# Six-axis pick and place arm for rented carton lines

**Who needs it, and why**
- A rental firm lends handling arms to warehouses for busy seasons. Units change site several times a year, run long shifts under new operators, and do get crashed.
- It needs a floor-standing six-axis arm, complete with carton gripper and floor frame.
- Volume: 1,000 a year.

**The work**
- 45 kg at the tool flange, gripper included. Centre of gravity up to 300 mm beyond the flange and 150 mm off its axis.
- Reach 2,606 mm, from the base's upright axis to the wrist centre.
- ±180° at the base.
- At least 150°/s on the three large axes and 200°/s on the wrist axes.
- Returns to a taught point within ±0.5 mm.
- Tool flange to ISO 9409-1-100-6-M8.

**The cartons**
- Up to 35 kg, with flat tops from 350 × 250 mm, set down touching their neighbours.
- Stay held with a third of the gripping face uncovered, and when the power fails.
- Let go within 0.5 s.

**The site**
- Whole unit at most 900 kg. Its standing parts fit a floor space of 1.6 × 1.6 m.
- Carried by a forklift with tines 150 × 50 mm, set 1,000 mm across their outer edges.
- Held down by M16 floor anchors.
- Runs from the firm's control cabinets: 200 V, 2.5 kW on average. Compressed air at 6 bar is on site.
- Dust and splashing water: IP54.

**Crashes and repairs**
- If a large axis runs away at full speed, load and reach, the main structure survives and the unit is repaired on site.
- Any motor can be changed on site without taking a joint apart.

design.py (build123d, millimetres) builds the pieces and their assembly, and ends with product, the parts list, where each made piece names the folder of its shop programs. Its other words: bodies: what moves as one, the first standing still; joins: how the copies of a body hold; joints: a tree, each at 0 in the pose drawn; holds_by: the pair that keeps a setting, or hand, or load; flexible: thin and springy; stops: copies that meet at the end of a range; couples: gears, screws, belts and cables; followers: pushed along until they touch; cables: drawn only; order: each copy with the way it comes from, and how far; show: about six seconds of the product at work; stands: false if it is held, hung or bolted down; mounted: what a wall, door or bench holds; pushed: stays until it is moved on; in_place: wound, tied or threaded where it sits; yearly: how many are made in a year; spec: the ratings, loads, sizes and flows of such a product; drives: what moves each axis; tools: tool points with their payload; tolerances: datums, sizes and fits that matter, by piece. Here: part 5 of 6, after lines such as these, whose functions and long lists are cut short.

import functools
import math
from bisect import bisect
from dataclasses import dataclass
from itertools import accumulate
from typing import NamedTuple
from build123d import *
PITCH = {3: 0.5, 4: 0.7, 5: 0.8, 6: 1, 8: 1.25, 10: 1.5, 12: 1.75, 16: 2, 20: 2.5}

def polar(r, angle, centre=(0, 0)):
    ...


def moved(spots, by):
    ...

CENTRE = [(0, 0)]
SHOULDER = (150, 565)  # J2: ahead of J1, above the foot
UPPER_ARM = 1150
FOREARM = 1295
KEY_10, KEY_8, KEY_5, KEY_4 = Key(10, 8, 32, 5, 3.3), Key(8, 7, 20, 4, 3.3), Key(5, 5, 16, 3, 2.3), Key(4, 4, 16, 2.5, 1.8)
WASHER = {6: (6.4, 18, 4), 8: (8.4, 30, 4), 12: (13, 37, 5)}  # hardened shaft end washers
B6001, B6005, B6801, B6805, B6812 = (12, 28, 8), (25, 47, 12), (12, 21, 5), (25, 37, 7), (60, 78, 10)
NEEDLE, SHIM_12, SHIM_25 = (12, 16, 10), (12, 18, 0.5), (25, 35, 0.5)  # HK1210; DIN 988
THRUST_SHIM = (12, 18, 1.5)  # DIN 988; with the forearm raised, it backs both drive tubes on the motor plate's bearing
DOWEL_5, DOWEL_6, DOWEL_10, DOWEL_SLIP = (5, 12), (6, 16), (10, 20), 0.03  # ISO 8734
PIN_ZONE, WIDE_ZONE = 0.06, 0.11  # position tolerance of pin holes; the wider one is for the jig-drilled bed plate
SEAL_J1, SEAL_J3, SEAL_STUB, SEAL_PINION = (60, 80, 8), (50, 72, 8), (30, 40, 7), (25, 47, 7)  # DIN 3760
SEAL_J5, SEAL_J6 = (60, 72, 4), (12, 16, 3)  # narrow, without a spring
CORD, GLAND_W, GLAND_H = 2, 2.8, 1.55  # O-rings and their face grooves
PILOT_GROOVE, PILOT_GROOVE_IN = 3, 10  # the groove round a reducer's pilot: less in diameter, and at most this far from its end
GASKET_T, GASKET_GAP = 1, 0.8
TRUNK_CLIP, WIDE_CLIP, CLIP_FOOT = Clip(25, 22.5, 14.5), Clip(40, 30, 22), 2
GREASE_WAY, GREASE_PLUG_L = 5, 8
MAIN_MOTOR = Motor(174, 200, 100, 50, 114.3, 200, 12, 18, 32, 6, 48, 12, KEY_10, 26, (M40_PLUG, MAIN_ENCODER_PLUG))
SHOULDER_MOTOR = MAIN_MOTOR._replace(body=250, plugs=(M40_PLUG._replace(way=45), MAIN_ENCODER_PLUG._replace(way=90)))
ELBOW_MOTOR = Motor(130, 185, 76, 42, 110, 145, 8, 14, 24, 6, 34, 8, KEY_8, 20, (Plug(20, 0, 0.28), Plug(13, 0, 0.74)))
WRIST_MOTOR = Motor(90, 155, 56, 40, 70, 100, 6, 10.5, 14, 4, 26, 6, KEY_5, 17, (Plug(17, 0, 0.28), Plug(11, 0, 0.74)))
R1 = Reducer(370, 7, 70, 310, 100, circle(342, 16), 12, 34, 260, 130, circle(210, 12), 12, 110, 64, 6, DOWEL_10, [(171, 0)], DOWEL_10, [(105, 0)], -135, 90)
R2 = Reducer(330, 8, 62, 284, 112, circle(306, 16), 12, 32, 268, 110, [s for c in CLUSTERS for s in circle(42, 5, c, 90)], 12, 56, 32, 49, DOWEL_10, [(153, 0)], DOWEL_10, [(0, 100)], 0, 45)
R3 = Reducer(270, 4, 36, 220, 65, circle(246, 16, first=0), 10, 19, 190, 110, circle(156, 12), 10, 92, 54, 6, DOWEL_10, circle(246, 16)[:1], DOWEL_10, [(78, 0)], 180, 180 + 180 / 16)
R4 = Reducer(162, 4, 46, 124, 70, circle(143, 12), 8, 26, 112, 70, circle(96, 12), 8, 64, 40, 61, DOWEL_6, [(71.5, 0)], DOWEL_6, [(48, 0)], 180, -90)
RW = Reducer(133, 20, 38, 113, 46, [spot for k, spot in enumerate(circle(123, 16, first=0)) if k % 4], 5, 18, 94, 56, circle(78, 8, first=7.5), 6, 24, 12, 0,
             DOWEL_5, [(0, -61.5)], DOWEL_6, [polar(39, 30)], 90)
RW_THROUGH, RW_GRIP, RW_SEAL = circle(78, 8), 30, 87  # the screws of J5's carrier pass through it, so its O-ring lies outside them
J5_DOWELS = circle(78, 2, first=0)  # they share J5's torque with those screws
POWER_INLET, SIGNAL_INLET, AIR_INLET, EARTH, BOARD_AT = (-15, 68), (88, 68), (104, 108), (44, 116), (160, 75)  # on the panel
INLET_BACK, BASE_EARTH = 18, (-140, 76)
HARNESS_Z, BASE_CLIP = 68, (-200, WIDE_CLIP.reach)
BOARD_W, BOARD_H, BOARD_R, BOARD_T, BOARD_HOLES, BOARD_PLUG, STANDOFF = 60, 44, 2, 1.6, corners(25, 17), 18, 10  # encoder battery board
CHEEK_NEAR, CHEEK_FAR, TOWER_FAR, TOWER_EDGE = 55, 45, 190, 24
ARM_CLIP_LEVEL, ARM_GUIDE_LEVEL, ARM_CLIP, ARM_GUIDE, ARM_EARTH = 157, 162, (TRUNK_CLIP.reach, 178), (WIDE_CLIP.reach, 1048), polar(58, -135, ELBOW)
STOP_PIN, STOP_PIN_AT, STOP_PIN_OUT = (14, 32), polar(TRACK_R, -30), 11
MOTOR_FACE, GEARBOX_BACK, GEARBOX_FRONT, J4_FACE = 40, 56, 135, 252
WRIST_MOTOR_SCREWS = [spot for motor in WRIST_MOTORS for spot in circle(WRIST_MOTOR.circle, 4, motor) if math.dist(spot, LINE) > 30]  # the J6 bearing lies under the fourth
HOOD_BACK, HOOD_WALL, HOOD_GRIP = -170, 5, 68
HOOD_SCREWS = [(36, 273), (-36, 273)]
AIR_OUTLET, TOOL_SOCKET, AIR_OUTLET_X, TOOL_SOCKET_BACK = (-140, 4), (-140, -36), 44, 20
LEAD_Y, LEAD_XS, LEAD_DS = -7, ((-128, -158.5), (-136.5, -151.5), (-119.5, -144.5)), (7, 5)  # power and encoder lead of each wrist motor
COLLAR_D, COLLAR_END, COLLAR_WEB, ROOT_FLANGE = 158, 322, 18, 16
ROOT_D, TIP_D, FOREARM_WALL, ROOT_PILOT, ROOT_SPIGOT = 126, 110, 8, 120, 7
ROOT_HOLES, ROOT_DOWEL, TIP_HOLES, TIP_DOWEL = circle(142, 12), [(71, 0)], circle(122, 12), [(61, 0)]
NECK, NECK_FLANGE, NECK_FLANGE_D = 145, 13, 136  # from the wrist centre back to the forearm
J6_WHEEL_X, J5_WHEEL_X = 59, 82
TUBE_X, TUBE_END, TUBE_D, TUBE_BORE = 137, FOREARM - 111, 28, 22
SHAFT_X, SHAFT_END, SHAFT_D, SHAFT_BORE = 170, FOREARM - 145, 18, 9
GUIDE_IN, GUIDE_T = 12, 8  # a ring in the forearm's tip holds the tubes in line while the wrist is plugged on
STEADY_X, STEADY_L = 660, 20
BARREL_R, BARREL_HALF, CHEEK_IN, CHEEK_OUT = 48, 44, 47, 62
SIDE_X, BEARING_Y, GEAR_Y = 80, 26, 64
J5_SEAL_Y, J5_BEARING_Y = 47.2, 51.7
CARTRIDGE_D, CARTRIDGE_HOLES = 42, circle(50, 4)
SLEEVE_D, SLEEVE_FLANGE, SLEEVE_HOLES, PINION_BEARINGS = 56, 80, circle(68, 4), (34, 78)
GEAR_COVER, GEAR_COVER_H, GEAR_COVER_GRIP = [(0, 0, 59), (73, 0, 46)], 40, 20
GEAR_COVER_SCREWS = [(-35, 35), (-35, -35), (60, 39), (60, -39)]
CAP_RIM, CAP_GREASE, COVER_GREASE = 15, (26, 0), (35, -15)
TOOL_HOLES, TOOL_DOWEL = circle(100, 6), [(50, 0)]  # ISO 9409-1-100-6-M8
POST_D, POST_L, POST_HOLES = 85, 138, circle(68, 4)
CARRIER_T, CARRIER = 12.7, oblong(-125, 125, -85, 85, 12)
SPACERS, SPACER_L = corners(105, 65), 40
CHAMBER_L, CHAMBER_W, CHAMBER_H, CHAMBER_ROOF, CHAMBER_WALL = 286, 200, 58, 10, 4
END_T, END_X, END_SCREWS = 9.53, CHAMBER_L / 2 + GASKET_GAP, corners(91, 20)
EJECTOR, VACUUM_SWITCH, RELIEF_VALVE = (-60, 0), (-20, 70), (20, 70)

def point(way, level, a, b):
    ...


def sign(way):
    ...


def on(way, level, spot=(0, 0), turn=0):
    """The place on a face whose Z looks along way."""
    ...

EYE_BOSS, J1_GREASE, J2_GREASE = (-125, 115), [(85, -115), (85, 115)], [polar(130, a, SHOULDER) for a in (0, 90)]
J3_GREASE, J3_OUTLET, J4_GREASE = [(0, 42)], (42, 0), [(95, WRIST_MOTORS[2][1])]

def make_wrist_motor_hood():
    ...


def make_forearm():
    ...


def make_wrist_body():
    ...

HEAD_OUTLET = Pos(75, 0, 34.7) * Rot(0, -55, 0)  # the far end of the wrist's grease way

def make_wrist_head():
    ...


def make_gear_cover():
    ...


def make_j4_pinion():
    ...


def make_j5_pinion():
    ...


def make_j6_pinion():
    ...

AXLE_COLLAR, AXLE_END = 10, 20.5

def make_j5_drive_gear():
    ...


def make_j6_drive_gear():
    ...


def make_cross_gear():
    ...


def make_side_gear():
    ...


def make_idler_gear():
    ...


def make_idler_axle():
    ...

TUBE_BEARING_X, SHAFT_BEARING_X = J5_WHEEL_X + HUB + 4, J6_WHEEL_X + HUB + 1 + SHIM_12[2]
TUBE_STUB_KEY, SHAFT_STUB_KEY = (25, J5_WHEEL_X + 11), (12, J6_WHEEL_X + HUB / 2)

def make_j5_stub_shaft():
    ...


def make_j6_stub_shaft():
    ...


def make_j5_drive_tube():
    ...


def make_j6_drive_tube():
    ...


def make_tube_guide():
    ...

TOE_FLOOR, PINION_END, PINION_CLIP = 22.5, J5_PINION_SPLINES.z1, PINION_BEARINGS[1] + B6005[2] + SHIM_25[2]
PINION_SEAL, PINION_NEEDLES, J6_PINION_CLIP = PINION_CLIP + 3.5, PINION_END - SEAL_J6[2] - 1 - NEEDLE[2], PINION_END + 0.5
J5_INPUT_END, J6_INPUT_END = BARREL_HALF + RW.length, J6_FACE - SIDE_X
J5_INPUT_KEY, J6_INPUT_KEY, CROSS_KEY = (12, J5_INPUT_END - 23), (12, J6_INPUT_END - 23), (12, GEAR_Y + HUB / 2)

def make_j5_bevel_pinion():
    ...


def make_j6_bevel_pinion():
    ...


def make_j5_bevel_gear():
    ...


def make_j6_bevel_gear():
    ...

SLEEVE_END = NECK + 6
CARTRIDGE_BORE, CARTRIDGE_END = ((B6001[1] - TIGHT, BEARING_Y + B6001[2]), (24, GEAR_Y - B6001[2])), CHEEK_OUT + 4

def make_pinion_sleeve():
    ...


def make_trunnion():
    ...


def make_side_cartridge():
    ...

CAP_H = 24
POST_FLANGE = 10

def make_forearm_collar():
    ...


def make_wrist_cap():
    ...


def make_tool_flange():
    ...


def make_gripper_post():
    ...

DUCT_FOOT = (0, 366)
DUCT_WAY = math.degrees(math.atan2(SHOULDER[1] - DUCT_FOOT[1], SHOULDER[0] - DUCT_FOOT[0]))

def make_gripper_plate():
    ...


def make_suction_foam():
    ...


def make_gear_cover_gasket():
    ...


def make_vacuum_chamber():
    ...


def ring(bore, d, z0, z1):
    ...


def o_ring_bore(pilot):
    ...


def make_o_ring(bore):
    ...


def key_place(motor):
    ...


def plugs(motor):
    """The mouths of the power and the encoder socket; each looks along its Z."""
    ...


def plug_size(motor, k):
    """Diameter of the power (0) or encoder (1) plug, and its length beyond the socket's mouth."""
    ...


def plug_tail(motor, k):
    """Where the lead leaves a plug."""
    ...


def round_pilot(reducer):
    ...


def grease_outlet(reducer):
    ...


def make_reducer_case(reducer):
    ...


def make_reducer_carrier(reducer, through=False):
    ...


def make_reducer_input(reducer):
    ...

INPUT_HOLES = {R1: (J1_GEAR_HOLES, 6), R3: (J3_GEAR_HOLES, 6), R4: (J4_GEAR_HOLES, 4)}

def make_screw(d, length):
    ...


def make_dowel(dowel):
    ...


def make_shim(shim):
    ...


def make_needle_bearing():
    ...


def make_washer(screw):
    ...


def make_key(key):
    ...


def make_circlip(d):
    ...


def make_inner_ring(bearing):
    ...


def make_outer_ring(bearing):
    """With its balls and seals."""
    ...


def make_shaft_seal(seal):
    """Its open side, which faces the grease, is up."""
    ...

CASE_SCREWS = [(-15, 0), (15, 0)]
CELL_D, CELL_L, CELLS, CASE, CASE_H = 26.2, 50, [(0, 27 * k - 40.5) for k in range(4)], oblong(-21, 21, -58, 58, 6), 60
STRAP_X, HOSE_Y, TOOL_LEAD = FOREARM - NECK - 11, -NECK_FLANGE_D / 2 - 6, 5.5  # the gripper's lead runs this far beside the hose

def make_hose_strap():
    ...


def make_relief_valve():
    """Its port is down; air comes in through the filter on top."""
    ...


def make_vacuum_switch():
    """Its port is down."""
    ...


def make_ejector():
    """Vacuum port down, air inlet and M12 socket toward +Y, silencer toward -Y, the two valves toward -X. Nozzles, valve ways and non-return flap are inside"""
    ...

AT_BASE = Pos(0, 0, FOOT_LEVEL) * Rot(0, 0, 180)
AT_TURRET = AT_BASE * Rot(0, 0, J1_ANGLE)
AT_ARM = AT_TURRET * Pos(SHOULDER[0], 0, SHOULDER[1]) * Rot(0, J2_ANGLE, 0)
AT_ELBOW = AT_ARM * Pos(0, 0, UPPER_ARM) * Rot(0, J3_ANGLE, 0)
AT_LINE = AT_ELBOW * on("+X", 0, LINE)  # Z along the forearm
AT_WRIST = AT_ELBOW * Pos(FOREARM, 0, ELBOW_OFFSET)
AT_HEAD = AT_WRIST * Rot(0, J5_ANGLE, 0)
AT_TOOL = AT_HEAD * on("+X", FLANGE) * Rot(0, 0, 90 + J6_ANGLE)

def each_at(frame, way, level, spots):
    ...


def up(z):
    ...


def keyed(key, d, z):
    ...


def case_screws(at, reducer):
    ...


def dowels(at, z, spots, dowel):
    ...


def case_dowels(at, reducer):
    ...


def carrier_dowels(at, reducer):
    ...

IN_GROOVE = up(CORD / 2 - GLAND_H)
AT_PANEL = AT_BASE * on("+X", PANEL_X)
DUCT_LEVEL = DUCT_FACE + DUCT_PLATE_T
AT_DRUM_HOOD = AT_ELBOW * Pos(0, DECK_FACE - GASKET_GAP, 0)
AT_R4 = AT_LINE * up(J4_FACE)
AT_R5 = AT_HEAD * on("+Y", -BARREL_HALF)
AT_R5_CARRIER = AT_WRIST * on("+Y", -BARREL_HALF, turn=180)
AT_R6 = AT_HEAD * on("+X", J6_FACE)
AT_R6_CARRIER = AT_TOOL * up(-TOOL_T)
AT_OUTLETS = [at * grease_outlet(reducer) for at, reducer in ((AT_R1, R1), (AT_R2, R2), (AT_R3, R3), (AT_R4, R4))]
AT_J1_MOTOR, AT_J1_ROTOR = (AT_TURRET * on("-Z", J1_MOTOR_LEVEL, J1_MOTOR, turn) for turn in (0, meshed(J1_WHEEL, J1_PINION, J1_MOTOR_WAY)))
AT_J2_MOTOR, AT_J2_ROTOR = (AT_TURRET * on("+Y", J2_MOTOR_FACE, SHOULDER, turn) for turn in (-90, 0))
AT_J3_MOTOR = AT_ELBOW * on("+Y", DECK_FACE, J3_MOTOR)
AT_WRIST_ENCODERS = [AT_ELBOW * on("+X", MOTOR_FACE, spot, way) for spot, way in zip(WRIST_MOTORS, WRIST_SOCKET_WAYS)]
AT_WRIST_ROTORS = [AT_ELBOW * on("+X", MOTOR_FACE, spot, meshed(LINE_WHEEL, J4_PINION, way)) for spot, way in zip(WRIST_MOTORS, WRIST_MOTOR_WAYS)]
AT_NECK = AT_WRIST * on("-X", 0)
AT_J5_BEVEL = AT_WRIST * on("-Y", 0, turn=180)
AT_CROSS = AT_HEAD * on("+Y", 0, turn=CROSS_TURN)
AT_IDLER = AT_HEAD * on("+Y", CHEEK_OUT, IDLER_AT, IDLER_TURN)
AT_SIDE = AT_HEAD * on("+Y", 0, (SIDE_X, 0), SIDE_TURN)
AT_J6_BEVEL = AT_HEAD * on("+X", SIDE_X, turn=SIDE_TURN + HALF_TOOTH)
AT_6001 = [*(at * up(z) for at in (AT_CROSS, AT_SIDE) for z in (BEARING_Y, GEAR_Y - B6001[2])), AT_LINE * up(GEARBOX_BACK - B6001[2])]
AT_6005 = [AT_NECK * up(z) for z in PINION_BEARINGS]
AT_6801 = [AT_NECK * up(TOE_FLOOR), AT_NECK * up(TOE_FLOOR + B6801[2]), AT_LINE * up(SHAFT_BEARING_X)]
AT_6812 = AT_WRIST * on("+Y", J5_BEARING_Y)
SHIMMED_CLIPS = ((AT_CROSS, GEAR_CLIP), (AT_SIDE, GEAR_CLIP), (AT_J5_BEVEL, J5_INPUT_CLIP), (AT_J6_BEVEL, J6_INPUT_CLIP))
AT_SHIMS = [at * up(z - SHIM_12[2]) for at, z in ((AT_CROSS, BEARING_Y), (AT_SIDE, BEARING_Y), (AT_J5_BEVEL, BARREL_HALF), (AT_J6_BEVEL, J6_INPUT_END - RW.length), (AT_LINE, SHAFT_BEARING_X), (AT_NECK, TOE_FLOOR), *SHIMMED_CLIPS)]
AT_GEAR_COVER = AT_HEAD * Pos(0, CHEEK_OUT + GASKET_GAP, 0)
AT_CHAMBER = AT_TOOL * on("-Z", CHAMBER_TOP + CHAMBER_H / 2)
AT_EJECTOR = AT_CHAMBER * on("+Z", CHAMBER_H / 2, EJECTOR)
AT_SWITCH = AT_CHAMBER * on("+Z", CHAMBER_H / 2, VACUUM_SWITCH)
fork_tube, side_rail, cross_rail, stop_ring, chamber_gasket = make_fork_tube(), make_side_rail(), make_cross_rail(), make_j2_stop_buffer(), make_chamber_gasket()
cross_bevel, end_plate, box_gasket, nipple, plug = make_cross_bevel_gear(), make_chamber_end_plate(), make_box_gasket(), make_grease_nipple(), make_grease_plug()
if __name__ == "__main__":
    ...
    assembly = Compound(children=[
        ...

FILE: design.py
        *[at * keyed(KEY_5, *key_place(WRIST_MOTOR)) * make_key(KEY_5) for at in AT_WRIST_ROTORS],  # Wrist motor key
        *[at * make_screw(6, 20) for at in each_at(AT_ELBOW, "-X", MOTOR_FACE - WRIST_MOTOR.flange, WRIST_MOTOR_SCREWS)],  # Wrist motor screw
        AT_WRIST_ROTORS[0] * make_j4_pinion(),  # J4 pinion-1
        AT_WRIST_ROTORS[1] * make_j5_pinion(),  # J5 pinion-1
        AT_WRIST_ROTORS[2] * make_j6_pinion(),  # J6 pinion-1
        *[at * up(WRIST_MOTOR.reach + 1) * make_washer(6) for at in AT_WRIST_ROTORS],  # Wrist pinion washer
        *[at * up(WRIST_MOTOR.reach + 1 + WASHER[6][2]) * make_screw(6, 16) for at in AT_WRIST_ROTORS],  # Wrist pinion screw
        AT_ELBOW * make_wrist_motor_hood(),  # Wrist motor hood-1
        *[at * make_screw(6, 80) for at in each_at(AT_ELBOW, "+X", GEARBOX_BACK + HOOD_GRIP, HOOD_SCREWS)],  # Wrist hood screw

        AT_R4 * make_forearm_collar(),  # Forearm collar-1
        AT_LINE * up(COLLAR_END) * make_forearm(),  # Forearm-1
        AT_LINE * on("-Z", COLLAR_END) * IN_GROOVE * make_o_ring(ROOT_PILOT),  # Forearm O-ring-1
        AT_LINE * up(FOREARM - NECK) * IN_GROOVE * make_o_ring(SLEEVE_FLANGE),  # Wrist O-ring-1
        *[at * make_screw(8, 30) for at in each_at(AT_LINE, "+Z", COLLAR_END + ROOT_FLANGE, ROOT_HOLES)],  # Forearm screw
        *[at * make_dowel(DOWEL_6) for at in dowels(AT_LINE, COLLAR_END, ROOT_DOWEL, DOWEL_6) + dowels(AT_LINE, FOREARM - NECK, TIP_DOWEL, DOWEL_6)],  # Forearm dowel
        AT_LINE * up(FOREARM - NECK - GUIDE_IN - GUIDE_T) * make_tube_guide(),  # Tube guide-1
        AT_LINE * up(STRAP_X) * make_hose_strap(),  # Hose strap-1
        AT_LINE * make_j5_drive_tube(),  # J5 drive tube-1
        AT_LINE * make_j5_stub_shaft(),  # J5 stub shaft-1
        AT_LINE * up(J5_WHEEL_X) * make_j5_drive_gear(),  # J5 drive gear-1
        AT_LINE * make_j6_drive_tube(),  # J6 drive tube-1
        AT_LINE * make_j6_stub_shaft(),  # J6 stub shaft-1
        AT_LINE * up(J6_WHEEL_X) * make_j6_drive_gear(),  # J6 drive gear-1
        AT_LINE * up(STEADY_X) * ring(SHAFT_D + 0.15, TUBE_BORE - 0.25, 0, STEADY_L),  # Steady bush-1
        *[AT_LINE * up(z) * ring(SHAFT_D + 0.2, 21, 0, 10) for z in (STEADY_X - 10.2, STEADY_X + STEADY_L + 0.2)],  # Steady collar
        AT_LINE * up(TUBE_BEARING_X) * make_outer_ring(B6805),  # Bearing 6805 outer ring-1
        AT_LINE * up(TUBE_BEARING_X) * make_inner_ring(B6805),  # Bearing 6805 inner ring-1

        AT_WRIST * make_wrist_body(),  # Wrist body-1
        *[at * make_screw(6, 25) for at in each_at(AT_WRIST, "-X", -NECK - NECK_FLANGE, TIP_HOLES)],  # Wrist screw
        AT_NECK * make_pinion_sleeve(),  # Pinion sleeve-1
        *[at * make_screw(4, 12) for at in each_at(AT_NECK, "+Z", SLEEVE_END, SLEEVE_HOLES)],  # Sleeve screw
        AT_NECK * make_j5_bevel_pinion(),  # J5 bevel pinion-1
        AT_NECK * make_j6_bevel_pinion(),  # J6 bevel pinion-1
        AT_NECK * on("-Z", PINION_SEAL + SEAL_PINION[2]) * make_shaft_seal(SEAL_PINION),  # J5 pinion lip seal-1
        AT_NECK * on("-Z", PINION_END) * make_shaft_seal(SEAL_J6),  # J6 pinion lip seal-1
        AT_NECK * up(PINION_NEEDLES) * make_needle_bearing(),  # Pinion needle bearing-1
        *[AT_NECK * up(z - SHIM_25[2]) * make_shim(SHIM_25) for z in (PINION_BEARINGS[0], PINION_CLIP)],  # Large shim
        *[at * make_shim(SHIM_12) for at in AT_SHIMS],  # Small shim
        AT_LINE * up(GEARBOX_BACK) * make_shim(THRUST_SHIM),  # Thrust shim-1
        *[at * make_outer_ring(B6005) for at in AT_6005],  # Bearing 6005 outer ring
        *[at * make_inner_ring(B6005) for at in AT_6005],  # Bearing 6005 inner ring
        *[at * make_outer_ring(B6801) for at in AT_6801],  # Bearing 6801 outer ring
        *[at * make_inner_ring(B6801) for at in AT_6801],  # Bearing 6801 inner ring
        *[at * make_outer_ring(B6001) for at in AT_6001],  # Bearing 6001 outer ring
        *[at * make_inner_ring(B6001) for at in AT_6001],  # Bearing 6001 inner ring
        AT_6812 * make_outer_ring(B6812),  # Bearing 6812 outer ring-1
        AT_6812 * make_inner_ring(B6812),  # Bearing 6812 inner ring-1
        AT_J5_BEVEL * make_j5_bevel_gear(),  # J5 bevel gear-1
        *[at * cross_bevel for at in (AT_CROSS, AT_SIDE)],  # Cross bevel gear
        AT_J6_BEVEL * make_j6_bevel_gear(),  # J6 bevel gear-1
        *[at * keyed(KEY_4, *seat) * make_key(KEY_4) for at, seat in ((AT_CROSS, CROSS_KEY), (AT_SIDE, CROSS_KEY), (AT_J5_BEVEL, J5_INPUT_KEY), (AT_J6_BEVEL, J6_INPUT_KEY), (AT_LINE, SHAFT_STUB_KEY), (AT_LINE, TUBE_STUB_KEY))],  # Gear key
        *[at * up(z) * make_circlip(12) for at, z in (*SHIMMED_CLIPS, (AT_LINE, J6_WHEEL_X - 1), (AT_NECK, J6_PINION_CLIP))],  # Small circlip
        *[at * up(z) * make_circlip(25) for at, z in ((AT_LINE, J5_WHEEL_X - 1.2), (AT_NECK, PINION_CLIP))],  # Large circlip
        AT_WRIST * on("+Y", 0) * make_trunnion(),  # Trunnion-1
        *[at * make_screw(4, 30) for at in each_at(AT_WRIST, "+Y", GEAR_Y, CARTRIDGE_HOLES)],  # Trunnion screw
        AT_HEAD * make_wrist_head(),  # Wrist head-1
        AT_HEAD * on("+Y", J5_SEAL_Y) * make_shaft_seal(SEAL_J5),  # J5 lip seal-1
        *[at * make_dowel(DOWEL_5) for at in dowels(AT_R5, -RW.front, RW.case_dowels, DOWEL_5) + case_dowels(AT_R6, RW)],  # Wrist case dowel
        *[at * make_dowel(DOWEL_6) for at in dowels(AT_R5_CARRIER, 0, J5_DOWELS, DOWEL_6)],  # J5 dowel
        *[at * make_dowel(DOWEL_6) for at in carrier_dowels(AT_R6_CARRIER, RW)],  # J6 dowel
        *[at * make_reducer_case(RW) for at in (AT_R5, AT_R6)],  # Wrist reducer case
        AT_R5_CARRIER * make_reducer_carrier(RW, through=True),  # J5 reducer carrier-1
        AT_R6_CARRIER * make_reducer_carrier(RW),  # J6 reducer carrier-1
        *[at * make_reducer_input(RW) for at in (AT_R5_CARRIER, AT_J6_BEVEL * up(J6_INPUT_END))],  # Wrist reducer input
        *[at * round_pilot(RW) * make_o_ring(RW.pilot - PILOT_GROOVE) for at in (AT_R5, AT_R6)],  # Wrist case O-ring
        AT_R5_CARRIER * IN_GROOVE * make_o_ring(RW_SEAL),  # J5 O-ring-1
        AT_R6_CARRIER * IN_GROOVE * make_o_ring(o_ring_bore(RW.spigot)),  # J6 O-ring-1
        *[at * make_screw(6, 40) for at in each_at(AT_R5_CARRIER, "-Z", -RW_GRIP, RW_THROUGH)],  # J5 carrier screw
        AT_R5 * on("-Z", -RW.seat) * make_wrist_cap(),  # Wrist cap-1
        *[at * make_screw(5, 45) for at in each_at(AT_R5, "-Z", -RW.seat - CAP_RIM, RW.case_holes)],  # J5 case screw
        AT_HEAD * on("+Y", 0, (SIDE_X, 0)) * make_side_cartridge(),  # Side cartridge-1
        *[at * make_screw(4, 12) for at in each_at(AT_HEAD, "+Y", CARTRIDGE_END, moved(CARTRIDGE_HOLES, (SIDE_X, 0)))],  # Cartridge screw
        AT_CROSS * up(GEAR_Y) * make_cross_gear(),  # Cross gear-1
        AT_SIDE * up(GEAR_Y) * make_side_gear(),  # Side gear-1
        AT_IDLER * up(AXLE_COLLAR + 0.2) * make_idler_gear(),  # Idler gear-1
        AT_IDLER * up(AXLE_COLLAR + 0.2) * make_needle_bearing(),  # Idler needle bearing-1
        AT_IDLER * make_idler_axle(),  # Idler axle-1
        AT_IDLER * up(AXLE_END) * ring(6.4, 18, 0, 1.6),  # Idler washer-1
        AT_IDLER * up(AXLE_END + 1.6) * make_screw(6, 35),  # Idler screw-1
        AT_HEAD * on("-Y", CHEEK_OUT + GASKET_T) * make_gear_cover_gasket(),  # Gear cover gasket-1
        AT_GEAR_COVER * make_gear_cover(),  # Gear cover-1
        *[at * make_screw(5, 30) for at in each_at(AT_GEAR_COVER, "+Y", GEAR_COVER_GRIP, GEAR_COVER_SCREWS)],  # Gear cover screw
        *[at * make_screw(5, 30) for at in case_screws(AT_R6, RW)],  # J6 case screw
        AT_R6_CARRIER * make_tool_flange(),  # Tool flange-1
        *[at * make_screw(6, 20) for at in each_at(AT_R6_CARRIER, "+Z", 10, RW.carrier_holes)],  # Flange screw
        *[at * nipple for at in (AT_TURRET * on("+Z", 317, J1_GREASE[0]), AT_TURRET * on("-Y", -CHEEK_FAR, J2_GREASE[0]), AT_ELBOW * on("-Z", -136.5, J3_GREASE[0]), AT_ELBOW * on("-Y", -108, J4_GREASE[0]), AT_R5 * on("-Z", -RW.seat - CAP_H, CAP_GREASE))],  # Grease nipple
        *[at * plug for at in (AT_TURRET * on("+Z", 316, J1_GREASE[1]), AT_TURRET * on("-Y", -CHEEK_FAR, J2_GREASE[1]), AT_ELBOW * on("+Y", 107, J4_GREASE[0]), AT_ELBOW * on("+X", 135, J3_OUTLET), AT_GEAR_COVER * on("+Y", GEAR_COVER_H, COVER_GREASE), AT_HEAD * HEAD_OUTLET, *AT_OUTLETS)],  # Grease plug

        AT_TOOL * on("+Z", -10, TOOL_DOWEL[0]) * ring(0, 8, 0, 20),  # Tool dowel-1
        AT_TOOL * make_gripper_post(),  # Gripper post-1
        *[at * make_screw(8, 20) for at in each_at(AT_TOOL, "+Z", POST_FLANGE, TOOL_HOLES)],  # Tool screw
        AT_TOOL * up(POST_L) * make_gripper_plate(),  # Gripper plate-1
        *[at * make_screw(8, 30) for at in each_at(AT_TOOL, "+Z", POST_L + CARRIER_T, POST_HOLES)],  # Post screw
        *[at * ring(8.4, 20, 0, SPACER_L) for at in each_at(AT_TOOL, "+Z", POST_L + CARRIER_T, SPACERS)],  # Gripper spacer
        *[at * make_screw(8, 65) for at in each_at(AT_TOOL, "-Z", POST_L, SPACERS)],  # Chamber screw
        AT_CHAMBER * make_vacuum_chamber(),  # Vacuum chamber-1
        *[AT_CHAMBER * on("+X", x) * chamber_gasket for x in (CHAMBER_L / 2, -CHAMBER_L / 2 - GASKET_T)],  # Chamber gasket
        *[AT_CHAMBER * on("+X", x) * end_plate for x in (END_X, -END_X - END_T)],  # Chamber end plate
        *[at * make_screw(6, 20) for way in ("+X", "-X") for at in each_at(AT_CHAMBER, way, sign(way) * (END_X + END_T), END_SCREWS)],  # End plate screw
        AT_CHAMBER * on("-Z", -CHAMBER_H / 2) * make_suction_foam(),  # Suction foam-1
        AT_EJECTOR * make_ejector(),  # Vacuum ejector-1
        AT_SWITCH * make_vacuum_switch(),  # Vacuum switch-1
        AT_CHAMBER * on("+Z", CHAMBER_H / 2, RELIEF_VALVE) * make_relief_valve(),  # Relief valve-1
    ])


# ---------------------------------------------------------------- the product

YELLOW, BLACK, BLACKENED = "#e6c400 paint", "#1e1f1e paint", "blackened steel"
A356, AL6061, GEAR_STEEL, C45, S235, S355 = "aluminium A356", "aluminium 6061-T6", "case-hardening steel 16MnCr5", "steel C45", "mild steel S235", "structural steel S355"
# The foundry heat treats the A356 castings to T6 before they are machined
WEAR_STEEL = "wear steel 450 HB"
MADE = [
    (S355, BLACK, ["Fork tube", "Side rail", "Cross rail", "Middle rail", "Bed leg", "Leg sole", "Bed plate", "J2 stop buffer"]),
    (WEAR_STEEL, BLACK, ["J1 stop dog", "J1 stop cover"]),
    ("alloy steel 42CrMo4", BLACKENED, ["J1 stop slider", "J3 stop slider", "J6 stub shaft"]),
    ("cast iron", BLACK, ["Base"]),
    ("ductile iron", YELLOW, ["Turret", "Upper arm"]),
    (A356, BLACK, ["Connector box"]),
    (A356, YELLOW, ["Turret hood", "Cable duct", "Arm top cover", "Elbow housing", "Elbow motor hood", "Wrist motor hood", "Forearm", "Wrist body", "Wrist head", "Gear cover"]),
    (S235, BLACK, ["Connector panel"]),
    (S235, YELLOW, ["Duct plate", "Arm low cover"]),
    (S235, "zinc steel", ["Harness bracket"]),
    (S355, "zinc steel", ["J1 stop buffer", "J3 stop buffer"]),
    (S355, "steel", ["J5 drive tube", "J6 drive tube"]),
    (C45, BLACKENED, ["J1 cable pipe", "J3 cable pipe", "J5 stub shaft", "Pinion sleeve", "Trunnion", "Side cartridge", "Tool flange"]),
    (GEAR_STEEL, "ground steel", ["J1 centre gear", "J3 centre gear", "J4 centre gear", "J1 pinion", "J3 pinion", "J4 pinion", "J5 pinion", "J6 pinion", "J5 drive gear", "J6 drive gear",
                                  "Cross gear", "Side gear", "Idler gear", "Idler axle", "J5 bevel pinion", "J6 bevel pinion", "J5 bevel gear", "J6 bevel gear", "Cross bevel gear"]),
    (AL6061, YELLOW, ["Forearm collar", "Wrist cap"]),
    (AL6061, "aluminium", ["Motor plate", "Gripper plate", "Chamber end plate"]),
    (AL6061, "#6f7276 paint", ["Gripper post"]),
    ("aluminium 6063-T6", "#1c2a5e paint", ["Vacuum chamber"]),
    ("foam", "#7a2434 plastic", ["Suction foam"]),
    ("rubber NBR", "black rubber", ["Gear cover gasket", "Chamber gasket", "Box gasket", "Turret hood gasket", "Duct gasket", "Low cover gasket", "Top cover gasket", "Elbow hood gasket", "Lead seal"]),
    ("acetal (POM)", "white plastic", ["J1 pipe liner", "J3 pipe liner", "Tube guide"]),
    ("FR4", "green plastic", ["Battery board"])]
SCREWS = {  # class 12.9
    "M3x6": ["Board screw"], "M4x10": ["Connector screw"], "M4x12": ["Sleeve screw", "Cartridge screw"],
    "M4x20": ["Battery lid screw", "J4 gear screw"], "M4x30": ["Trunnion screw"], "M5x30": ["Gear cover screw", "J6 case screw"], "M5x45": ["J5 case screw"],
    "M6x8": ["Earth screw", "Harness clip screw"], "M6x14": ["J3 pipe screw", "Bracket screw", "Box earth screw"],
    "M6x16": ["Battery case screw", "J1 pipe screw", "Low cover screw", "Wrist pinion screw"],
    "M6x20": ["J1 gear screw", "J3 gear screw", "Elbow hood screw", "Plate screw", "Wrist motor screw", "Flange screw", "End plate screw"], "M6x25": ["Wrist screw"],
    "M6x30": ["Turret hood screw", "Top cover screw"], "M6x35": ["Idler screw"], "M6x40": ["Duct screw", "J5 carrier screw", "Elbow clip screw"], "M6x80": ["Wrist hood screw"], "M6x90": ["Panel screw"],
    "M8x20": ["Duct plate screw", "Tool screw", "Elbow pinion screw"], "M8x25": ["J3 motor screw", "Stop cover screw"], "M8x30": ["J4 carrier screw", "Forearm screw", "Post screw"],
    "M8x40": ["J4 case screw"], "M8x45": ["J2 stop screw"], "M8x65": ["Chamber screw"], "M10x35": ["J3 case screw", "J3 carrier screw"], "M12x25": ["Main pinion screw"],
    "M12x35": ["J1 motor screw", "J2 motor screw"], "M12x50": ["J1 case screw", "J1 carrier screw", "J2 case screw", "J2 carrier screw"], "M12x70": ["Dog screw"],
    "M20x60": ["Base bolt"]}
COUNTS = {
    "Fork tube": 2, "Side rail": 2, "Cross rail": 3, "Bed leg": 4, "Leg sole": 4, "Base bolt": 4, "Panel screw": 4, "Connector screw": 8, "Air fitting": 2, "Standoff": 4, "Board screw": 4,
    "Battery case screw": 2, "Cell": 4, "Battery lid screw": 2, "J1 case screw": 16, "J1 carrier screw": 12, "J1 gear screw": 6, "J1 pipe screw": 4, "Dog screw": 2,
    "J1 motor screw": 4, "Turret hood screw": 4, "Arm O-ring": 2, "J2 case screw": 16, "J2 carrier screw": 15, "J2 motor screw": 4, "J2 stop buffer": 2, "J2 stop screw": 4,
    "Low cover screw": 8, "Top cover screw": 4, "Duct plate screw": 4, "Harness clip": 3, "Harness clip screw": 5, "Duct screw": 7, "J3 case screw": 16, "J3 carrier screw": 12,
    "J3 gear screw": 6, "J3 pipe screw": 4, "J3 motor screw": 4, "Bracket screw": 2, "Elbow hood screw": 6, "J4 case screw": 12, "J4 carrier screw": 12,
    "J4 gear screw": 6, "Plate screw": 4, "Wrist motor case": 3, "Wrist motor stator": 3, "Wrist motor brake": 3, "Wrist motor encoder": 3,
    "Wrist motor ball cage": 6, "Wrist motor rotor": 3, "Wrist motor O-ring": 3, "Wrist motor key": 3, "Wrist motor screw": 9, "Wrist pinion washer": 3,
    "Wrist pinion screw": 3, "Wrist hood screw": 2, "Forearm screw": 12, "Steady collar": 2, "Wrist screw": 12, "Sleeve screw": 4, "Bearing 6005 outer ring": 2,
    "Bearing 6005 inner ring": 2, "Bearing 6801 outer ring": 3, "Bearing 6801 inner ring": 3, "Bearing 6001 outer ring": 5, "Bearing 6001 inner ring": 5, "Cross bevel gear": 2,
    "Gear key": 6, "Small circlip": 6, "Large circlip": 2, "Trunnion screw": 4, "Wrist reducer case": 2, "Wrist reducer input": 2, "Wrist case O-ring": 2,
    "J5 carrier screw": 8, "J5 case screw": 12, "Cartridge screw": 4, "Gear cover screw": 4, "J6 case screw": 12, "Flange screw": 8, "Grease nipple": 5, "Grease plug": 10,
    "Tool screw": 6, "Post screw": 4, "Gripper spacer": 4, "Chamber screw": 4, "Chamber gasket": 2, "Chamber end plate": 2, "End plate screw": 8, "Wide harness clip": 3,
    "Rail plug": 4, "Base dowel": 2, "Plate dowel": 2, "Base bung": 4, "Box gasket": 2, "Earth washer": 4, "Earth terminal": 4, "Earth screw": 3, "J1 stop buffer": 2, "Stop cover screw": 14,
    "Buffer set screw": 2, "J1 dowel": 2, "J2 dowel": 2, "J3 dowel": 2, "J4 dowel": 2, "J5 dowel": 2, "Forearm dowel": 2, "Wrist case dowel": 2, "J1 pipe liner": 2,
    "J3 pipe liner": 2, "Arm bung": 10, "J3 stop buffer": 2, "Small shim": 10, "Large shim": 2, "Main encoder plug": 2, "Wrist power plug": 3, "Wrist encoder plug": 3}
RATIO_J1, RATIO_J2, RATIO_J3, RATIO_WRIST = 35, 129, 47, 41


def thread(d, z0, z1, spots=CENTRE, male=False, pitch=0):
    return [{"male": male, "d": d, "pitch": pitch or PITCH[d], "from": [*spot, z0], "to": [*spot, z1]} for spot in spots]


def bought(name, material, finish, grams, threads=()):
    return {"bought": name, "material": material, "finish": finish, "grams": grams, **({"threads": threads} if threads else {})}


def motor_pieces(size, motor, name, grams):
    key, end = motor.key, thread(motor.end_screw, motor.reach, motor.reach - 2.5 * motor.end_screw)
    return {f"{size} motor case": bought(name, "aluminium", "black paint", 0.2 * grams), f"{size} motor stator": bought(name, "steel", "copper", 0.42 * grams),
            f"{size} motor rotor": bought(name, "steel", "ground steel", 0.24 * grams, end), f"{size} motor brake": bought(name, "steel", "zinc steel", 0.11 * grams),
            f"{size} motor encoder": bought(name, "PA6-GF30", "#c81e1e plastic", 0.03 * grams), f"{size} motor O-ring": o_ring(o_ring_bore(motor.pilot)), f"{size} motor key": parallel_key(key)}


def reducer_pieces(joint, reducer, name, grams, carrier=None):
    back = -reducer.length - reducer.tail
    spots, screw = INPUT_HOLES.get(reducer, ([], 0))
    outlet = [{"male": False, "d": 10, "pitch": 1, "from": where(grease_outlet(reducer)), "to": where(grease_outlet(reducer), 0, 0, -GREASE_PLUG_L - 1)}] if reducer != RW else []
    return {f"{joint} reducer case": bought(name, "steel", BLACKENED, 0.38 * grams, outlet), f"{joint} reducer input": bought(name, "steel", "ground steel", 0.05 * grams, thread(screw, back, back + 13, spots)),
            f"{carrier or joint} reducer carrier": bought(name, "steel", BLACKENED, 0.57 * grams, thread(reducer.carrier_screw, 0, -2 * reducer.carrier_screw, reducer.carrier_holes))}


def o_ring(bore):
    return {"bought": f"ORING {bore}x{CORD}", "material": "rubber NBR"}


def lip_seal(seal, kind, grams):
    return bought("rotary shaft seal {} x {} x {}, type {}, nbr".format(*seal, kind), "rubber", "black rubber", grams)


def dowel_pin(d, length):
    return bought(f"hardened dowel pin {d} m6 x {length}, steel, ISO 8734", "bearing steel", "ground steel", round(d * d * length / 162, 1))


def parallel_key(key):
    return bought(f"feather key DIN 6885 A {key.w}x{key.h}x{key.length}", C45, "steel", round(key.w * key.h * key.length / 135))


def each(*names):
    """Copies: a piece's name stands for all of them."""
    return [copy for name in names for copy in ([name] if name[0] == "@" or name.rpartition("-")[2].isdigit() else [f"{name}-{k + 1}" for k in range(COUNTS.get(name, 1))])]


def some(name, *numbers):
    return [f"{name}-{k}" for k in numbers]


def stator(size, k):
    return [f"{size} motor {part}-{k}" for part in ("case", "stator", "brake", "encoder")]


def rotor(size, k, pinion):
    return [f"{size} {part}-{k}" for part in ("motor rotor", "motor key", "pinion washer", "pinion screw")] + each(pinion)


def reducer_unit(joint):
    size, k = {"J5": ("Wrist", 1), "J6": ("Wrist", 2)}.get(joint, (joint, 1))
    return [f"{size} reducer case-{k}", f"{joint} reducer carrier-1", f"{size} reducer input-{k}"]


def bearing(size, k):
    return [f"Bearing {size} {side} ring-{k}" for side in ("outer", "inner")]


def earth(k):
    return [f"Earth {part}-{k}" for part in ("washer", "terminal", "screw")]


def where(frame, *at):
    return [round(v, 4) for v in (frame * Pos(*at) if at else frame).position]


def placed(cuts, zone=PIN_ZONE):
    """The pin holes among the cuts keep their axes within a zone of this diameter."""
    return {"features": [{"at": where(at, 0, 0, -cut.depth / 2), "position": zone} for cut in cuts if cut.kind == "ream" for at in each_at(cut.frame, cut.way, cut.level, cut.spots)]}


def toward(frame, way):
    return [round(v, 8) for v in (frame * on(way, 0)).z_axis.direction]


def first(*names):
    return {"put": each(*names)}


def put(frame, way, travel, *steps):
    """Steps that all come from one side; a list goes in as one."""
    return [{"put": each(*([names] if isinstance(names, str) else names)), "from": toward(frame, way), "travel": travel} for names in steps]


def thread_in(copy, frame, *moves):
    """A step round a corner; its moves run from the copy's place outward."""
    return {"put": [copy], "path": [[round(v, 4) for v in (frame * Pos(*move)).position - frame.position] for move in moves]}


def from_beside(name, frame, spots, lift):
    """A ring of screws that stands between two flanges."""
    return [thread_in(copy, frame, (0, 0, lift), (*spot, 0)) for copy, spot in zip(each(name), spots)]


def group(name, *steps):
    return {"group": name, "steps": list(steps)}


def motor_group(name, size, k, at, pinion=None):
    cages = some("Wrist motor ball cage", 2 * k - 1, 2 * k) if size == "Wrist" else []
    end = put(at, "+Z", 90, pinion, f"{size} pinion washer-{k}", f"{size} pinion screw-{k}") if pinion else []
    return group(name, first(*stator(size, k), f"{size} motor rotor-{k}", *cages), *put(at, "+Z", 60, f"{size} motor O-ring-{k}"), *put(at, "+X", 140, f"{size} motor key-{k}"), *end)


def cartridge_group(name, housing, k, at):
    return group(name, first(housing), *put(at, "-Z", 30, bearing(6001, 2 * k - 1), f"Small shim-{k}"), *put(at, "-Z", 90, f"Cross bevel gear-{k}"), *put(at, "+Z", 50, bearing(6001, 2 * k)),
                 thread_in(f"Gear key-{k}", at, (3, 0, 0), (0, 0, 40)), *(put(at, "-Z", 70, bearing(6812, 1)) if k == 1 else []))


def hinge(name, parent, frame, way="+Z", moves=None, **more):
    return {"name": name, "type": "hinge", "on": parent, "moves": moves or name, "at": where(frame), "axis": toward(frame, way), **more}


def couple(follows, drive, ratio, follower, driver):
    return {"follows": follows, "drive": drive, "ratio": ratio, "between": each(follower, driver), **({"unit": True} if "reducer" in follower else {})}


def corners_of(*legs):
    return [(name, (frame * Pos(*p[:3])).position, *p[3:]) for name, frame, *points in legs for p in points]


def cable(d, finish, *legs):
    """A cable along straight runs, (body, frame, corners ...) for each link, with bends of a little over three diameters, or of a corner's fourth number."""
    ends = corners_of(*legs)
    ways = [(b[1] - a[1]).normalized() for a, b in zip(ends, ends[1:])]
    through = [(*ends[0][:2], ways[0])]
    for (name, p, *radius), came, goes in zip(ends[1:-1], ways, ways[1:]):
        back = max(max([3.2 * d, *radius]) * math.tan(math.radians(came.get_angle(goes)) / 2), 3)
        through += [(name, p - came * back, came), (name, p + goes * back, goes)]
    through.append((*ends[-1][:2], ways[-1]))
    return {"d": d, "finish": finish, "through": [[name, [round(v, 2) for v in p], [round(v, 4) for v in way]] for name, p, way in through]}


def to_plug(name, at, motor, k, run):
    return name, at * plugs(motor)[k] * plug_tail(motor, k), (0, 0, run), (0, 0, 0)


def from_panel(inlet, y=0, z=0, reach=INLET_BACK):
    return "base", AT_PANEL * Pos(*inlet), (y, z, reach), (y, z, 45)

def up_the_pipe(x, y):
    """Through the clip in the base to the foot of the J1 pipe."""
    return "base", AT_BASE, (BASE_CLIP[0] - 30, y, HARNESS_Z - x), (x, y, HARNESS_Z - x, BUNDLE_BEND)


def to_the_elbow(x, y, end=0):
    """A line that lies at x, y in the bundle which runs up the J1 pipe, through the tunnel and the duct, in at J2, up the arm in a slack bow, and across at J3 as far as the elbow's Y = end."""
    duct, arm = DUCT_LEVEL + TRUNK_CLIP.rise, ARM_CLIP_LEVEL + TRUNK_CLIP.rise
    up_the_duct = [tuple(point("+Y", duct, *polar(along, DUCT_WAY, DUCT_FOOT))) for along in (-8, 90)]
    ends = corners_of(up_the_pipe(0, BUNDLE_Y), ("turret", AT_TURRET, (0, BUNDLE_Y, DUCT_FOOT[1]), *up_the_duct, (SHOULDER[0], duct + 14, SHOULDER[1])),
                      ("upper arm", AT_ARM, (0, arm, 0), (0, arm, 240), (55, 160, 620), (0, arm, 980), (0, ARM_CLIP_LEVEL + WIDE_CLIP.rise, ARM_GUIDE[1]), (0, 214, UPPER_ARM)),
                      ("elbow", AT_ELBOW, (0, end, 0)))
    ways = [(b[1] - a[1]).normalized() for a, b in zip(ends, ends[1:])]
    aside, legs = (AT_BASE * Pos(0, y, -x)).position - AT_BASE.position, []
    for (name, p, *_), came, goes in zip(ends, ways[:1] + ways, ways + ways[-1:]):
        aside -= came * (aside.dot(came + goes) / came.dot(came + goes))
        legs.append((name, Location(), (*(p + aside), BUNDLE_BEND * (name != "elbow"))))
    return legs


def bundled(k, lane, end):
    """A power (0) or signal (1) lead from its connector in the panel to the elbow."""
    x, y = lane
    return from_panel(SIGNAL_INLET, y - 4, -x) if k else from_panel(POWER_INLET, y + 16, -x), *to_the_elbow(x, y, end)


def wrist_lead(motor, k):
    """It rises out of the bundle, runs back over the J3 motor and through the seal, and loops round to its plug."""
    x, over, under = LEAD_XS[motor][k], 50, 95
    lane = x + 65
    legs, plug = bundled(k, WRIST_LANES[motor][k], lane), to_plug("elbow", AT_WRIST_ENCODERS[motor], WRIST_MOTOR, k, WRIST_RUNS[motor][k])
    rise, loop = ((AT_ELBOW.inverse() * Pos(corners_of(leg)[0][1])).position for leg in (legs[-1], plug))
    return *legs, ("elbow", AT_ELBOW, (rise.X - 8, lane, over), (x, lane, over), (x, LEAD_Y, over), (x, LEAD_Y, under), (x, loop.Y, under)), plug


def service_coil(outlet, x, across, bends, back):
    """Three loose turns behind an outlet of the elbow hood. With 0.5 m of line from the clip, it is plugged in while the hood is off"""
    y, z = outlet
    turn = [(x, z), (x, z + across), (x + abs(across), z + across), (x + abs(across), z)]
    return "elbow", AT_DRUM_HOOD, *[(turn[k % 4][0], y + COIL_PITCH * k / 4, turn[k % 4][1]) for k in reversed(range(bends))], (AIR_OUTLET_X - back, y, z)


def plug_in(*motors):
    """Each plug comes from behind its motor and is pushed on."""
    return [thread_in(copy, at * socket, (0, 0, motor.socket / 2 + 0.5), (0, -200, 0)) for at, motor, _, *pair in motors for copy, socket in zip(pair, plugs(motor))]


POWER, SIGNAL, AIR, GREEN = "black rubber", "#3c3c3c plastic", "#8c96a0 plastic", "#5aa02c plastic"
# Thread lock on the screws that turn, lie in a gear room or squeeze a gasket; it also seals the idler's and the chamber's through holes.
LOCKED = ("Main pinion screw", "Elbow pinion screw", "Wrist pinion screw", "J1 gear screw", "J3 gear screw", "J4 gear screw", "J5 carrier screw", "Sleeve screw", "Trunnion screw", "Cartridge screw",
          "Idler screw", "Gear cover screw", "Flange screw", "Tool screw", "Chamber screw", "End plate screw", "Duct plate screw", "Harness clip screw", "Bracket screw",
          "Panel screw", "Turret hood screw", "Duct screw", "Low cover screw", "Top cover screw", "Elbow hood screw")
BUNDLE_Y, BUNDLE_BEND, COIL_PITCH = 8.5, 45, 8
# Where each motor's power and encoder lead lie: those of J1 and J2 in the J1 pipe, the others in the bundle
J1_LANES, J2_LANES, J3_LANES = ((-7.8, -8.8), (-16, 2)), ((8.5, -8.1), (16, 3)), ((-0.1, -7.1), (7.5, -5.4))
WRIST_LANES = (((-1.3, 7.7), (3.6, -0.6)), ((5.9, 6.5), (-1.4, 1.3)), ((-7.7, 4.2), (-9.6, -1.7)))
AIR_LANE, TOOL_LANE, EARTH_LANE = (9.2, 0.6), (-4.6, -2.2), (-7.3, -6.5)
WRIST_RUNS = ((30, 22), (60, 52), (8, 6))  # from each plug to the corner of its lead's loop
PLUGGED = [(AT_J1_MOTOR, MAIN_MOTOR, "Main motor encoder-1", "Main power plug-1", "Main encoder plug-1"), (AT_J2_MOTOR, SHOULDER_MOTOR, "Shoulder motor encoder-1", "Shoulder power plug-1", "Main encoder plug-2"),
           (AT_J3_MOTOR, ELBOW_MOTOR, "Elbow motor encoder-1", "Elbow power plug-1", "Elbow encoder plug-1"),
           *[(at, WRIST_MOTOR, f"Wrist motor encoder-{k}", f"Wrist power plug-{k}", f"Wrist encoder plug-{k}") for k, at in enumerate(AT_WRIST_ENCODERS, 1)]]
WRIST_LOOP = [(*polar(105, 200 - 45 * k), 128 - 3 * k) for k in range(10)]  # a loose turn: slack for the wrist's travel

product = {
    "name": "Six-axis pick and place robot arm, 45 kg, 2606 mm, with vacuum gripper",
    "yearly": 1000,
    "pieces": {
        **{name: {"folder": name.lower().replace(" ", "_"), "material": material, "finish": finish} for material, finish, names in MADE for name in names},
        **{name: {"bought": f"ISO4762 {size}" + " with thread lock" * (name in LOCKED), "finish": BLACKENED} for size, names in SCREWS.items() for name in names},
        **motor_pieces("Main", MAIN_MOTOR, "AC servo motor 200 V 4.5 kW 30 N m 4000 rpm with brake 35 N m and absolute encoder", 26000),
        **motor_pieces("Shoulder", SHOULDER_MOTOR, "AC servo motor 200 V 5.5 kW 38 N m 4000 rpm with brake 42 N m and absolute encoder", 32000),
        **motor_pieces("Elbow", ELBOW_MOTOR, "AC servo motor 200 V 2.5 kW 12 N m 4000 rpm with brake 14 N m and absolute encoder", 12000),
        **motor_pieces("Wrist", WRIST_MOTOR, WRIST_SERVO := "AC servo motor 200 V 1 kW 4 N m 4500 rpm with brake 4 N m and absolute encoder", 4600),
        "Wrist motor ball cage": bought(WRIST_SERVO, "steel", "brass", 15),
        **{f"{size} pinion washer": bought(f"hardened shaft end washer for M{screw}", "steel", BLACKENED, grams) for size, screw, grams in (("Main", 12, 37), ("Elbow", 8, 20), ("Wrist", 6, 7))},
        **reducer_pieces("J1", R1, f"hollow cycloidal reducer {R1.rim} x {R1.length}, {RATIO_J1}:1, 2600 N m, with main bearings", 58000),
        **reducer_pieces("J2", R2, f"cycloidal reducer {R2.rim} x {R2.length}, {RATIO_J2}:1, 3720 N m, with main bearings and input gear", 44000),
        **reducer_pieces("J3", R3, f"hollow cycloidal reducer {R3.rim} x {R3.length}, {RATIO_J3}:1, 1250 N m, with main bearings", 21000),
        **reducer_pieces("J4", R4, f"hollow cycloidal reducer {R4.rim} x {R4.length}, {RATIO_WRIST}:1, 265 N m, with main bearings for 1660 N m of tilt, 3320 N m momentary", 8000),
        **reducer_pieces("Wrist", RW, WRIST_REDUCER := f"cycloidal reducer {RW.rim} x {RW.length}, {RATIO_WRIST}:1, 245 N m, with main bearings", 3600, "J6"),
        "J5 reducer carrier": bought(WRIST_REDUCER, "steel", BLACKENED, 2050),
        **{f"{name} O-ring": o_ring(o_ring_bore(reducer.spigot)) for name, reducer in (("J1", R1), ("Arm", R2), ("J4", R4), ("J6", RW))},
        **{f"{name} case O-ring": o_ring(reducer.pilot - PILOT_GROOVE) for name, reducer in (("J1", R1), ("J2", R2), ("J3", R3), ("J4", R4), ("Wrist", RW))},
        "J5 O-ring": o_ring(RW_SEAL), "J1 pipe O-ring": o_ring(SEAL_J1[0]), "J3 pipe O-ring": o_ring(SEAL_J3[0]), "Forearm O-ring": o_ring(ROOT_PILOT), "Wrist O-ring": o_ring(SLEEVE_FLANGE),
        **{f"Bearing 6001 {side} ring": bought("ball bearing 6001, {} x {} x {}, open, clearance C3".format(*B6001), "bearing steel", "ground steel", grams)
           for side, grams in (("outer", 16), ("inner", 5))},  # open, to let the wrist's grease through
        **{f"Bearing {size} {side} ring": bought("ball bearing {}-2RS, {} x {} x {}, sealed, clearance C3".format(size, *sizes), "bearing steel", "ground steel", round(share * grams, 1))
           for size, sizes, grams in ((6005, B6005, 80), (6801, B6801, 6), (6805, B6805, 22)) for side, share in (("outer", 0.75), ("inner", 0.25))},
        **{f"Bearing 6812 {side} ring": bought("thin section bearing 60 x 78 x 10, radial, 11.4 kN, sealed, clearance C3", "bearing steel", "ground steel", 52) for side in ("outer", "inner")},
        **{f"{name} needle bearing": bought("drawn cup needle bearing HK1210, 12 x 16 x 10", "bearing steel", "ground steel", 5) for name in ("Idler", "Pinion")},
        "Idler washer": bought("large or penny washer ISO7093 M6, 18 x 1.6, zinc steel", "steel", "zinc steel", 3),
        **{f"{size} shim": bought("shim ring {} x {} x {}, steel, DIN 988".format(*shim), "steel", "steel", grams) for size, shim, grams in (("Small", SHIM_12, 0.6), ("Large", SHIM_25, 1.8), ("Thrust", THRUST_SHIM, 1.7))},
        "Steady bush": bought("sintered bronze plain bush, oil filled, sized to 18.15 x 21.75 x 20", "bronze", "bronze", 16),
        "Steady collar": bought("spacer sleeve 18.2 x 21 x 10, steel", "steel", "steel", 7),
        "Clip spacer": bought("aluminium spacer 6.4 x 13 x 25", "aluminium", "aluminium", 7), "Elbow clip nut": {"bought": "ISO7040 M6"},
        "Gripper spacer": bought("aluminium spacer 8.4 x 20 x 40", "aluminium", "black paint", 28),
        "J1 lip seal": lip_seal(SEAL_J1, "A", 39), "J3 lip seal": lip_seal(SEAL_J3, "A", 36), "Stub lip seal": lip_seal(SEAL_STUB, "A", 9), "J5 pinion lip seal": lip_seal(SEAL_PINION, "A", 18),
        "J5 lip seal": lip_seal(SEAL_J5, "VC", 10), "J6 pinion lip seal": lip_seal(SEAL_J6, "G", 1), "Bush V-ring": bought("V-ring VA-60, nbr", "rubber NBR", "black rubber", 6),
        "Gear key": parallel_key(KEY_4),
        "Small circlip": {**bought("shaft circlip DIN 471 12 x 1, groove 11.5 x 1.1", "spring steel", BLACKENED, 0.5), "flexible": True},
        "Large circlip": {**bought("shaft circlip DIN 471 25 x 1.2, groove 23.9 x 1.3", "spring steel", BLACKENED, 2), "flexible": True},
        "Plate dowel": dowel_pin(*DOWEL_6), "Tool dowel": {"bought": "ISO2338 8x20"}, "Wrist case dowel": dowel_pin(*DOWEL_5), "J3 stop pin": dowel_pin(*STOP_PIN),
        **{f"{name} dowel": dowel_pin(*DOWEL_10) for name in ("Base", "J1", "J2", "J3")}, **{f"{name} dowel": dowel_pin(*DOWEL_6) for name in ("J4", "Forearm", "J5", "J6")},
        "Buffer set screw": {"bought": "ISO4026 M6x10 with thread lock", "finish": BLACKENED},
        **{f"{name} bung": bought("rubber blanking bung for a 6.6 mm hole, 8 long", "rubber NBR", "black rubber", 0.4) for name in ("Base", "Arm")},
        "Grease nipple": bought("grease nipple M10x1, DIN 71412 A, straight", "zinc steel", "zinc steel", 6, thread(10, -5.5, 0, male=True, pitch=1)),
        "Grease plug": bought("taper screw plug DIN906 M10x1, steel, hexagon socket 5", "steel", BLACKENED, 4, thread(10, -8, 0, male=True, pitch=1)),
        "Cable gland": bought("split screw-in cable gland M20x1.5 for a 7 mm lead with its plug on", "PA6", "black plastic", 12, thread(20, -9, 0, male=True, pitch=1.5)),
        "Power cable gland": bought("split screw-in cable gland M32x1.5 for a 16 mm lead with its contacts on", "PA6", "black plastic", 30, thread(32, -9, 0, male=True, pitch=1.5)),
        **{f"{size} power plug": bought(f"keyed push-pull servo connector, {form}, {plug_size(motor, 0)[0]} mm, 3 x {amps} A, brake and earth, 500 V, IP67", "PA6-GF30", "black plastic", grams)
           for size, motor, form, amps, grams in (("Main", MAIN_MOTOR, "size M40, angled", 70, 190), ("Shoulder", SHOULDER_MOTOR, "size M40, straight", 70, 220), ("Elbow", ELBOW_MOTOR, "straight", 40, 30), ("Wrist", WRIST_MOTOR, "straight", 16, 18))},
        **{f"{size} encoder plug": bought(f"keyed push-pull signal connector, {plug_size(motor, 1)[0]} mm, 6 poles, 50 V 2 A, IP67", "PA6-GF30", "black plastic", grams)
           for size, motor, grams in (("Main", MAIN_MOTOR, 20), ("Elbow", ELBOW_MOTOR, 12), ("Wrist", WRIST_MOTOR, 8))},
        "Air fitting": bought("push-in bulkhead fitting M10x1, 6 mm tube, 10 bar", "brass", "nickel", 14, thread(10, -8, 0, male=True, pitch=1)),
        "Power connector": bought("heavy-duty modular connector 24 B, bulkhead housing, keyed, 6 x 70 A, 3 x 40 A, 9 x 16 A, 12 x 10 A and earth, 500 V", "aluminium", "aluminium", 420),
        "Signal connector": bought("keyed circular connector, box receptacle, 37 poles for encoder and tool signals, 50 V 5 A", "aluminium", "aluminium", 110),
        "Tool socket": bought("screw-in feed-through socket M12 A, 5 pins, plugged from both sides, for an M16x1.5 hole, 60 V, 4 A", "brass", "nickel", 28, thread(16, -9, 0, male=True, pitch=1.5)),
        "Earth terminal": bought("ring terminal M6, bare", "copper", "tin", 0.7), "Earth washer": bought("serrated lock washer DIN 6798 A 6.4", "spring steel", "zinc steel", 0.4),
        "Standoff": bought("hexagon standoff M3 x 10, male and female", "brass", "brass", 2, thread(3, -4.5, 0, male=True) + thread(3, STANDOFF, STANDOFF - 7)),
        "Battery case": bought("battery holder with lid 4 x C, 6 V", "ABS", "#7c807a plastic", 150, thread(4, CASE_H, CASE_H - 12, CASE_SCREWS)), "Battery lid": bought("battery holder with lid 4 x C, 6 V", "ABS", "#7c807a plastic", 40),
        "Cell": bought("alkaline cell C LR14 1.5 V 8 Ah", "steel", "nickel", 68),
        **{name: bought(f"long-legged P-clip {clip.d} mm, band 15 wide, rubber-lined steel, M6", "steel", "zinc steel", grams) for name, clip, grams in (("Harness clip", TRUNK_CLIP, 16), ("Wide harness clip", WIDE_CLIP, 23))},
        "Rail plug": bought("tube end plug or cap, plug for tube 80 x 60 x 5-8", "polyethylene", "black plastic", 25),
        "Cable bush": bought("nylon snap bush for a 62 mm hole", "PA6", "black plastic", 14),
        "Hose strap": {**bought("cable tie 9 mm with hose eye", "PA6", "black plastic", 6), "flexible": True},
        "Relief valve": bought("vacuum relief valve with filter, set to -0.5 bar, 60 l/min, M10x1", "brass", "nickel", 30, thread(10, -8, 0, male=True, pitch=1)),
        "Vacuum switch": bought("vacuum switch 24 V with lead and M8 plug, set to -0.4 bar, M10x1", "brass", "nickel", 35, thread(10, -8, 0, male=True, pitch=1)),
        "Vacuum ejector": bought("three-stage compact vacuum ejector with 24 V suction valve (normally open), 24 V blow-off valve (normally closed, 200 l/min), non-return flap and silencer, "
                                 "6 bar, 105 l/min, -0.75 bar, draws 36 l/min at -0.5 bar, M20x1.5", "aluminium", "aluminium", 260, thread(20, -10, 0, male=True, pitch=1.5))},
    "bodies": {
        "base": each("Base"),
        "J1 stop": each("J1 stop slider"),
        "turret": each("Turret", "J1 reducer case", "J1 case screw", "J1 lip seal", "J1 stop dog", "Dog screw", *stator("Main", 1), *stator("Shoulder", 1), "Main motor O-ring", "Shoulder motor O-ring", "J1 motor screw", "J2 motor screw",
                       "Turret hood", "Turret hood screw", "Cable gland", "J2 reducer case", "J2 case screw", "J2 stop buffer", "J2 stop screw", "Duct plate", "Duct plate screw", "Cable bush",
                       "Harness clip-1", "Wide harness clip-2", *some("Harness clip screw", 2, 4), "Power cable gland", "Turret hood gasket", "Duct gasket", "Bush V-ring", "J1 dowel-1", "J2 dowel-1",
                       "Cable duct", "Duct screw", "J1 case O-ring", "J2 case O-ring", *some("Grease nipple", 1, 2), *some("Grease plug", 1, 2, 7, 8), "Main power plug", "Shoulder power plug", "Main encoder plug"),
        "J1 input": each("J1 reducer input", "J1 centre gear", "J1 gear screw"),
        "J1 rotor": rotor("Main", 1, "J1 pinion"),
        "J2 rotor": each("Shoulder motor rotor", "Shoulder motor key", "J2 reducer input"),
        "upper arm": each("Upper arm", "J2 reducer carrier", "J2 carrier screw", "Arm O-ring", "Arm low cover", "Low cover screw", "Arm top cover", "Top cover screw", "J3 reducer carrier", "J3 carrier screw", "J3 pipe O-ring", "J3 cable pipe", "J3 pipe screw",
                          "J3 pipe liner", "J3 stop buffer", "J2 dowel-2", "J3 dowel-2", "Arm bung", "Low cover gasket", "Top cover gasket", "Harness clip-2", "Wide harness clip-3", *some("Harness clip screw", 3, 5), *earth(3)),
        "J3 stop": each("J3 stop slider"),
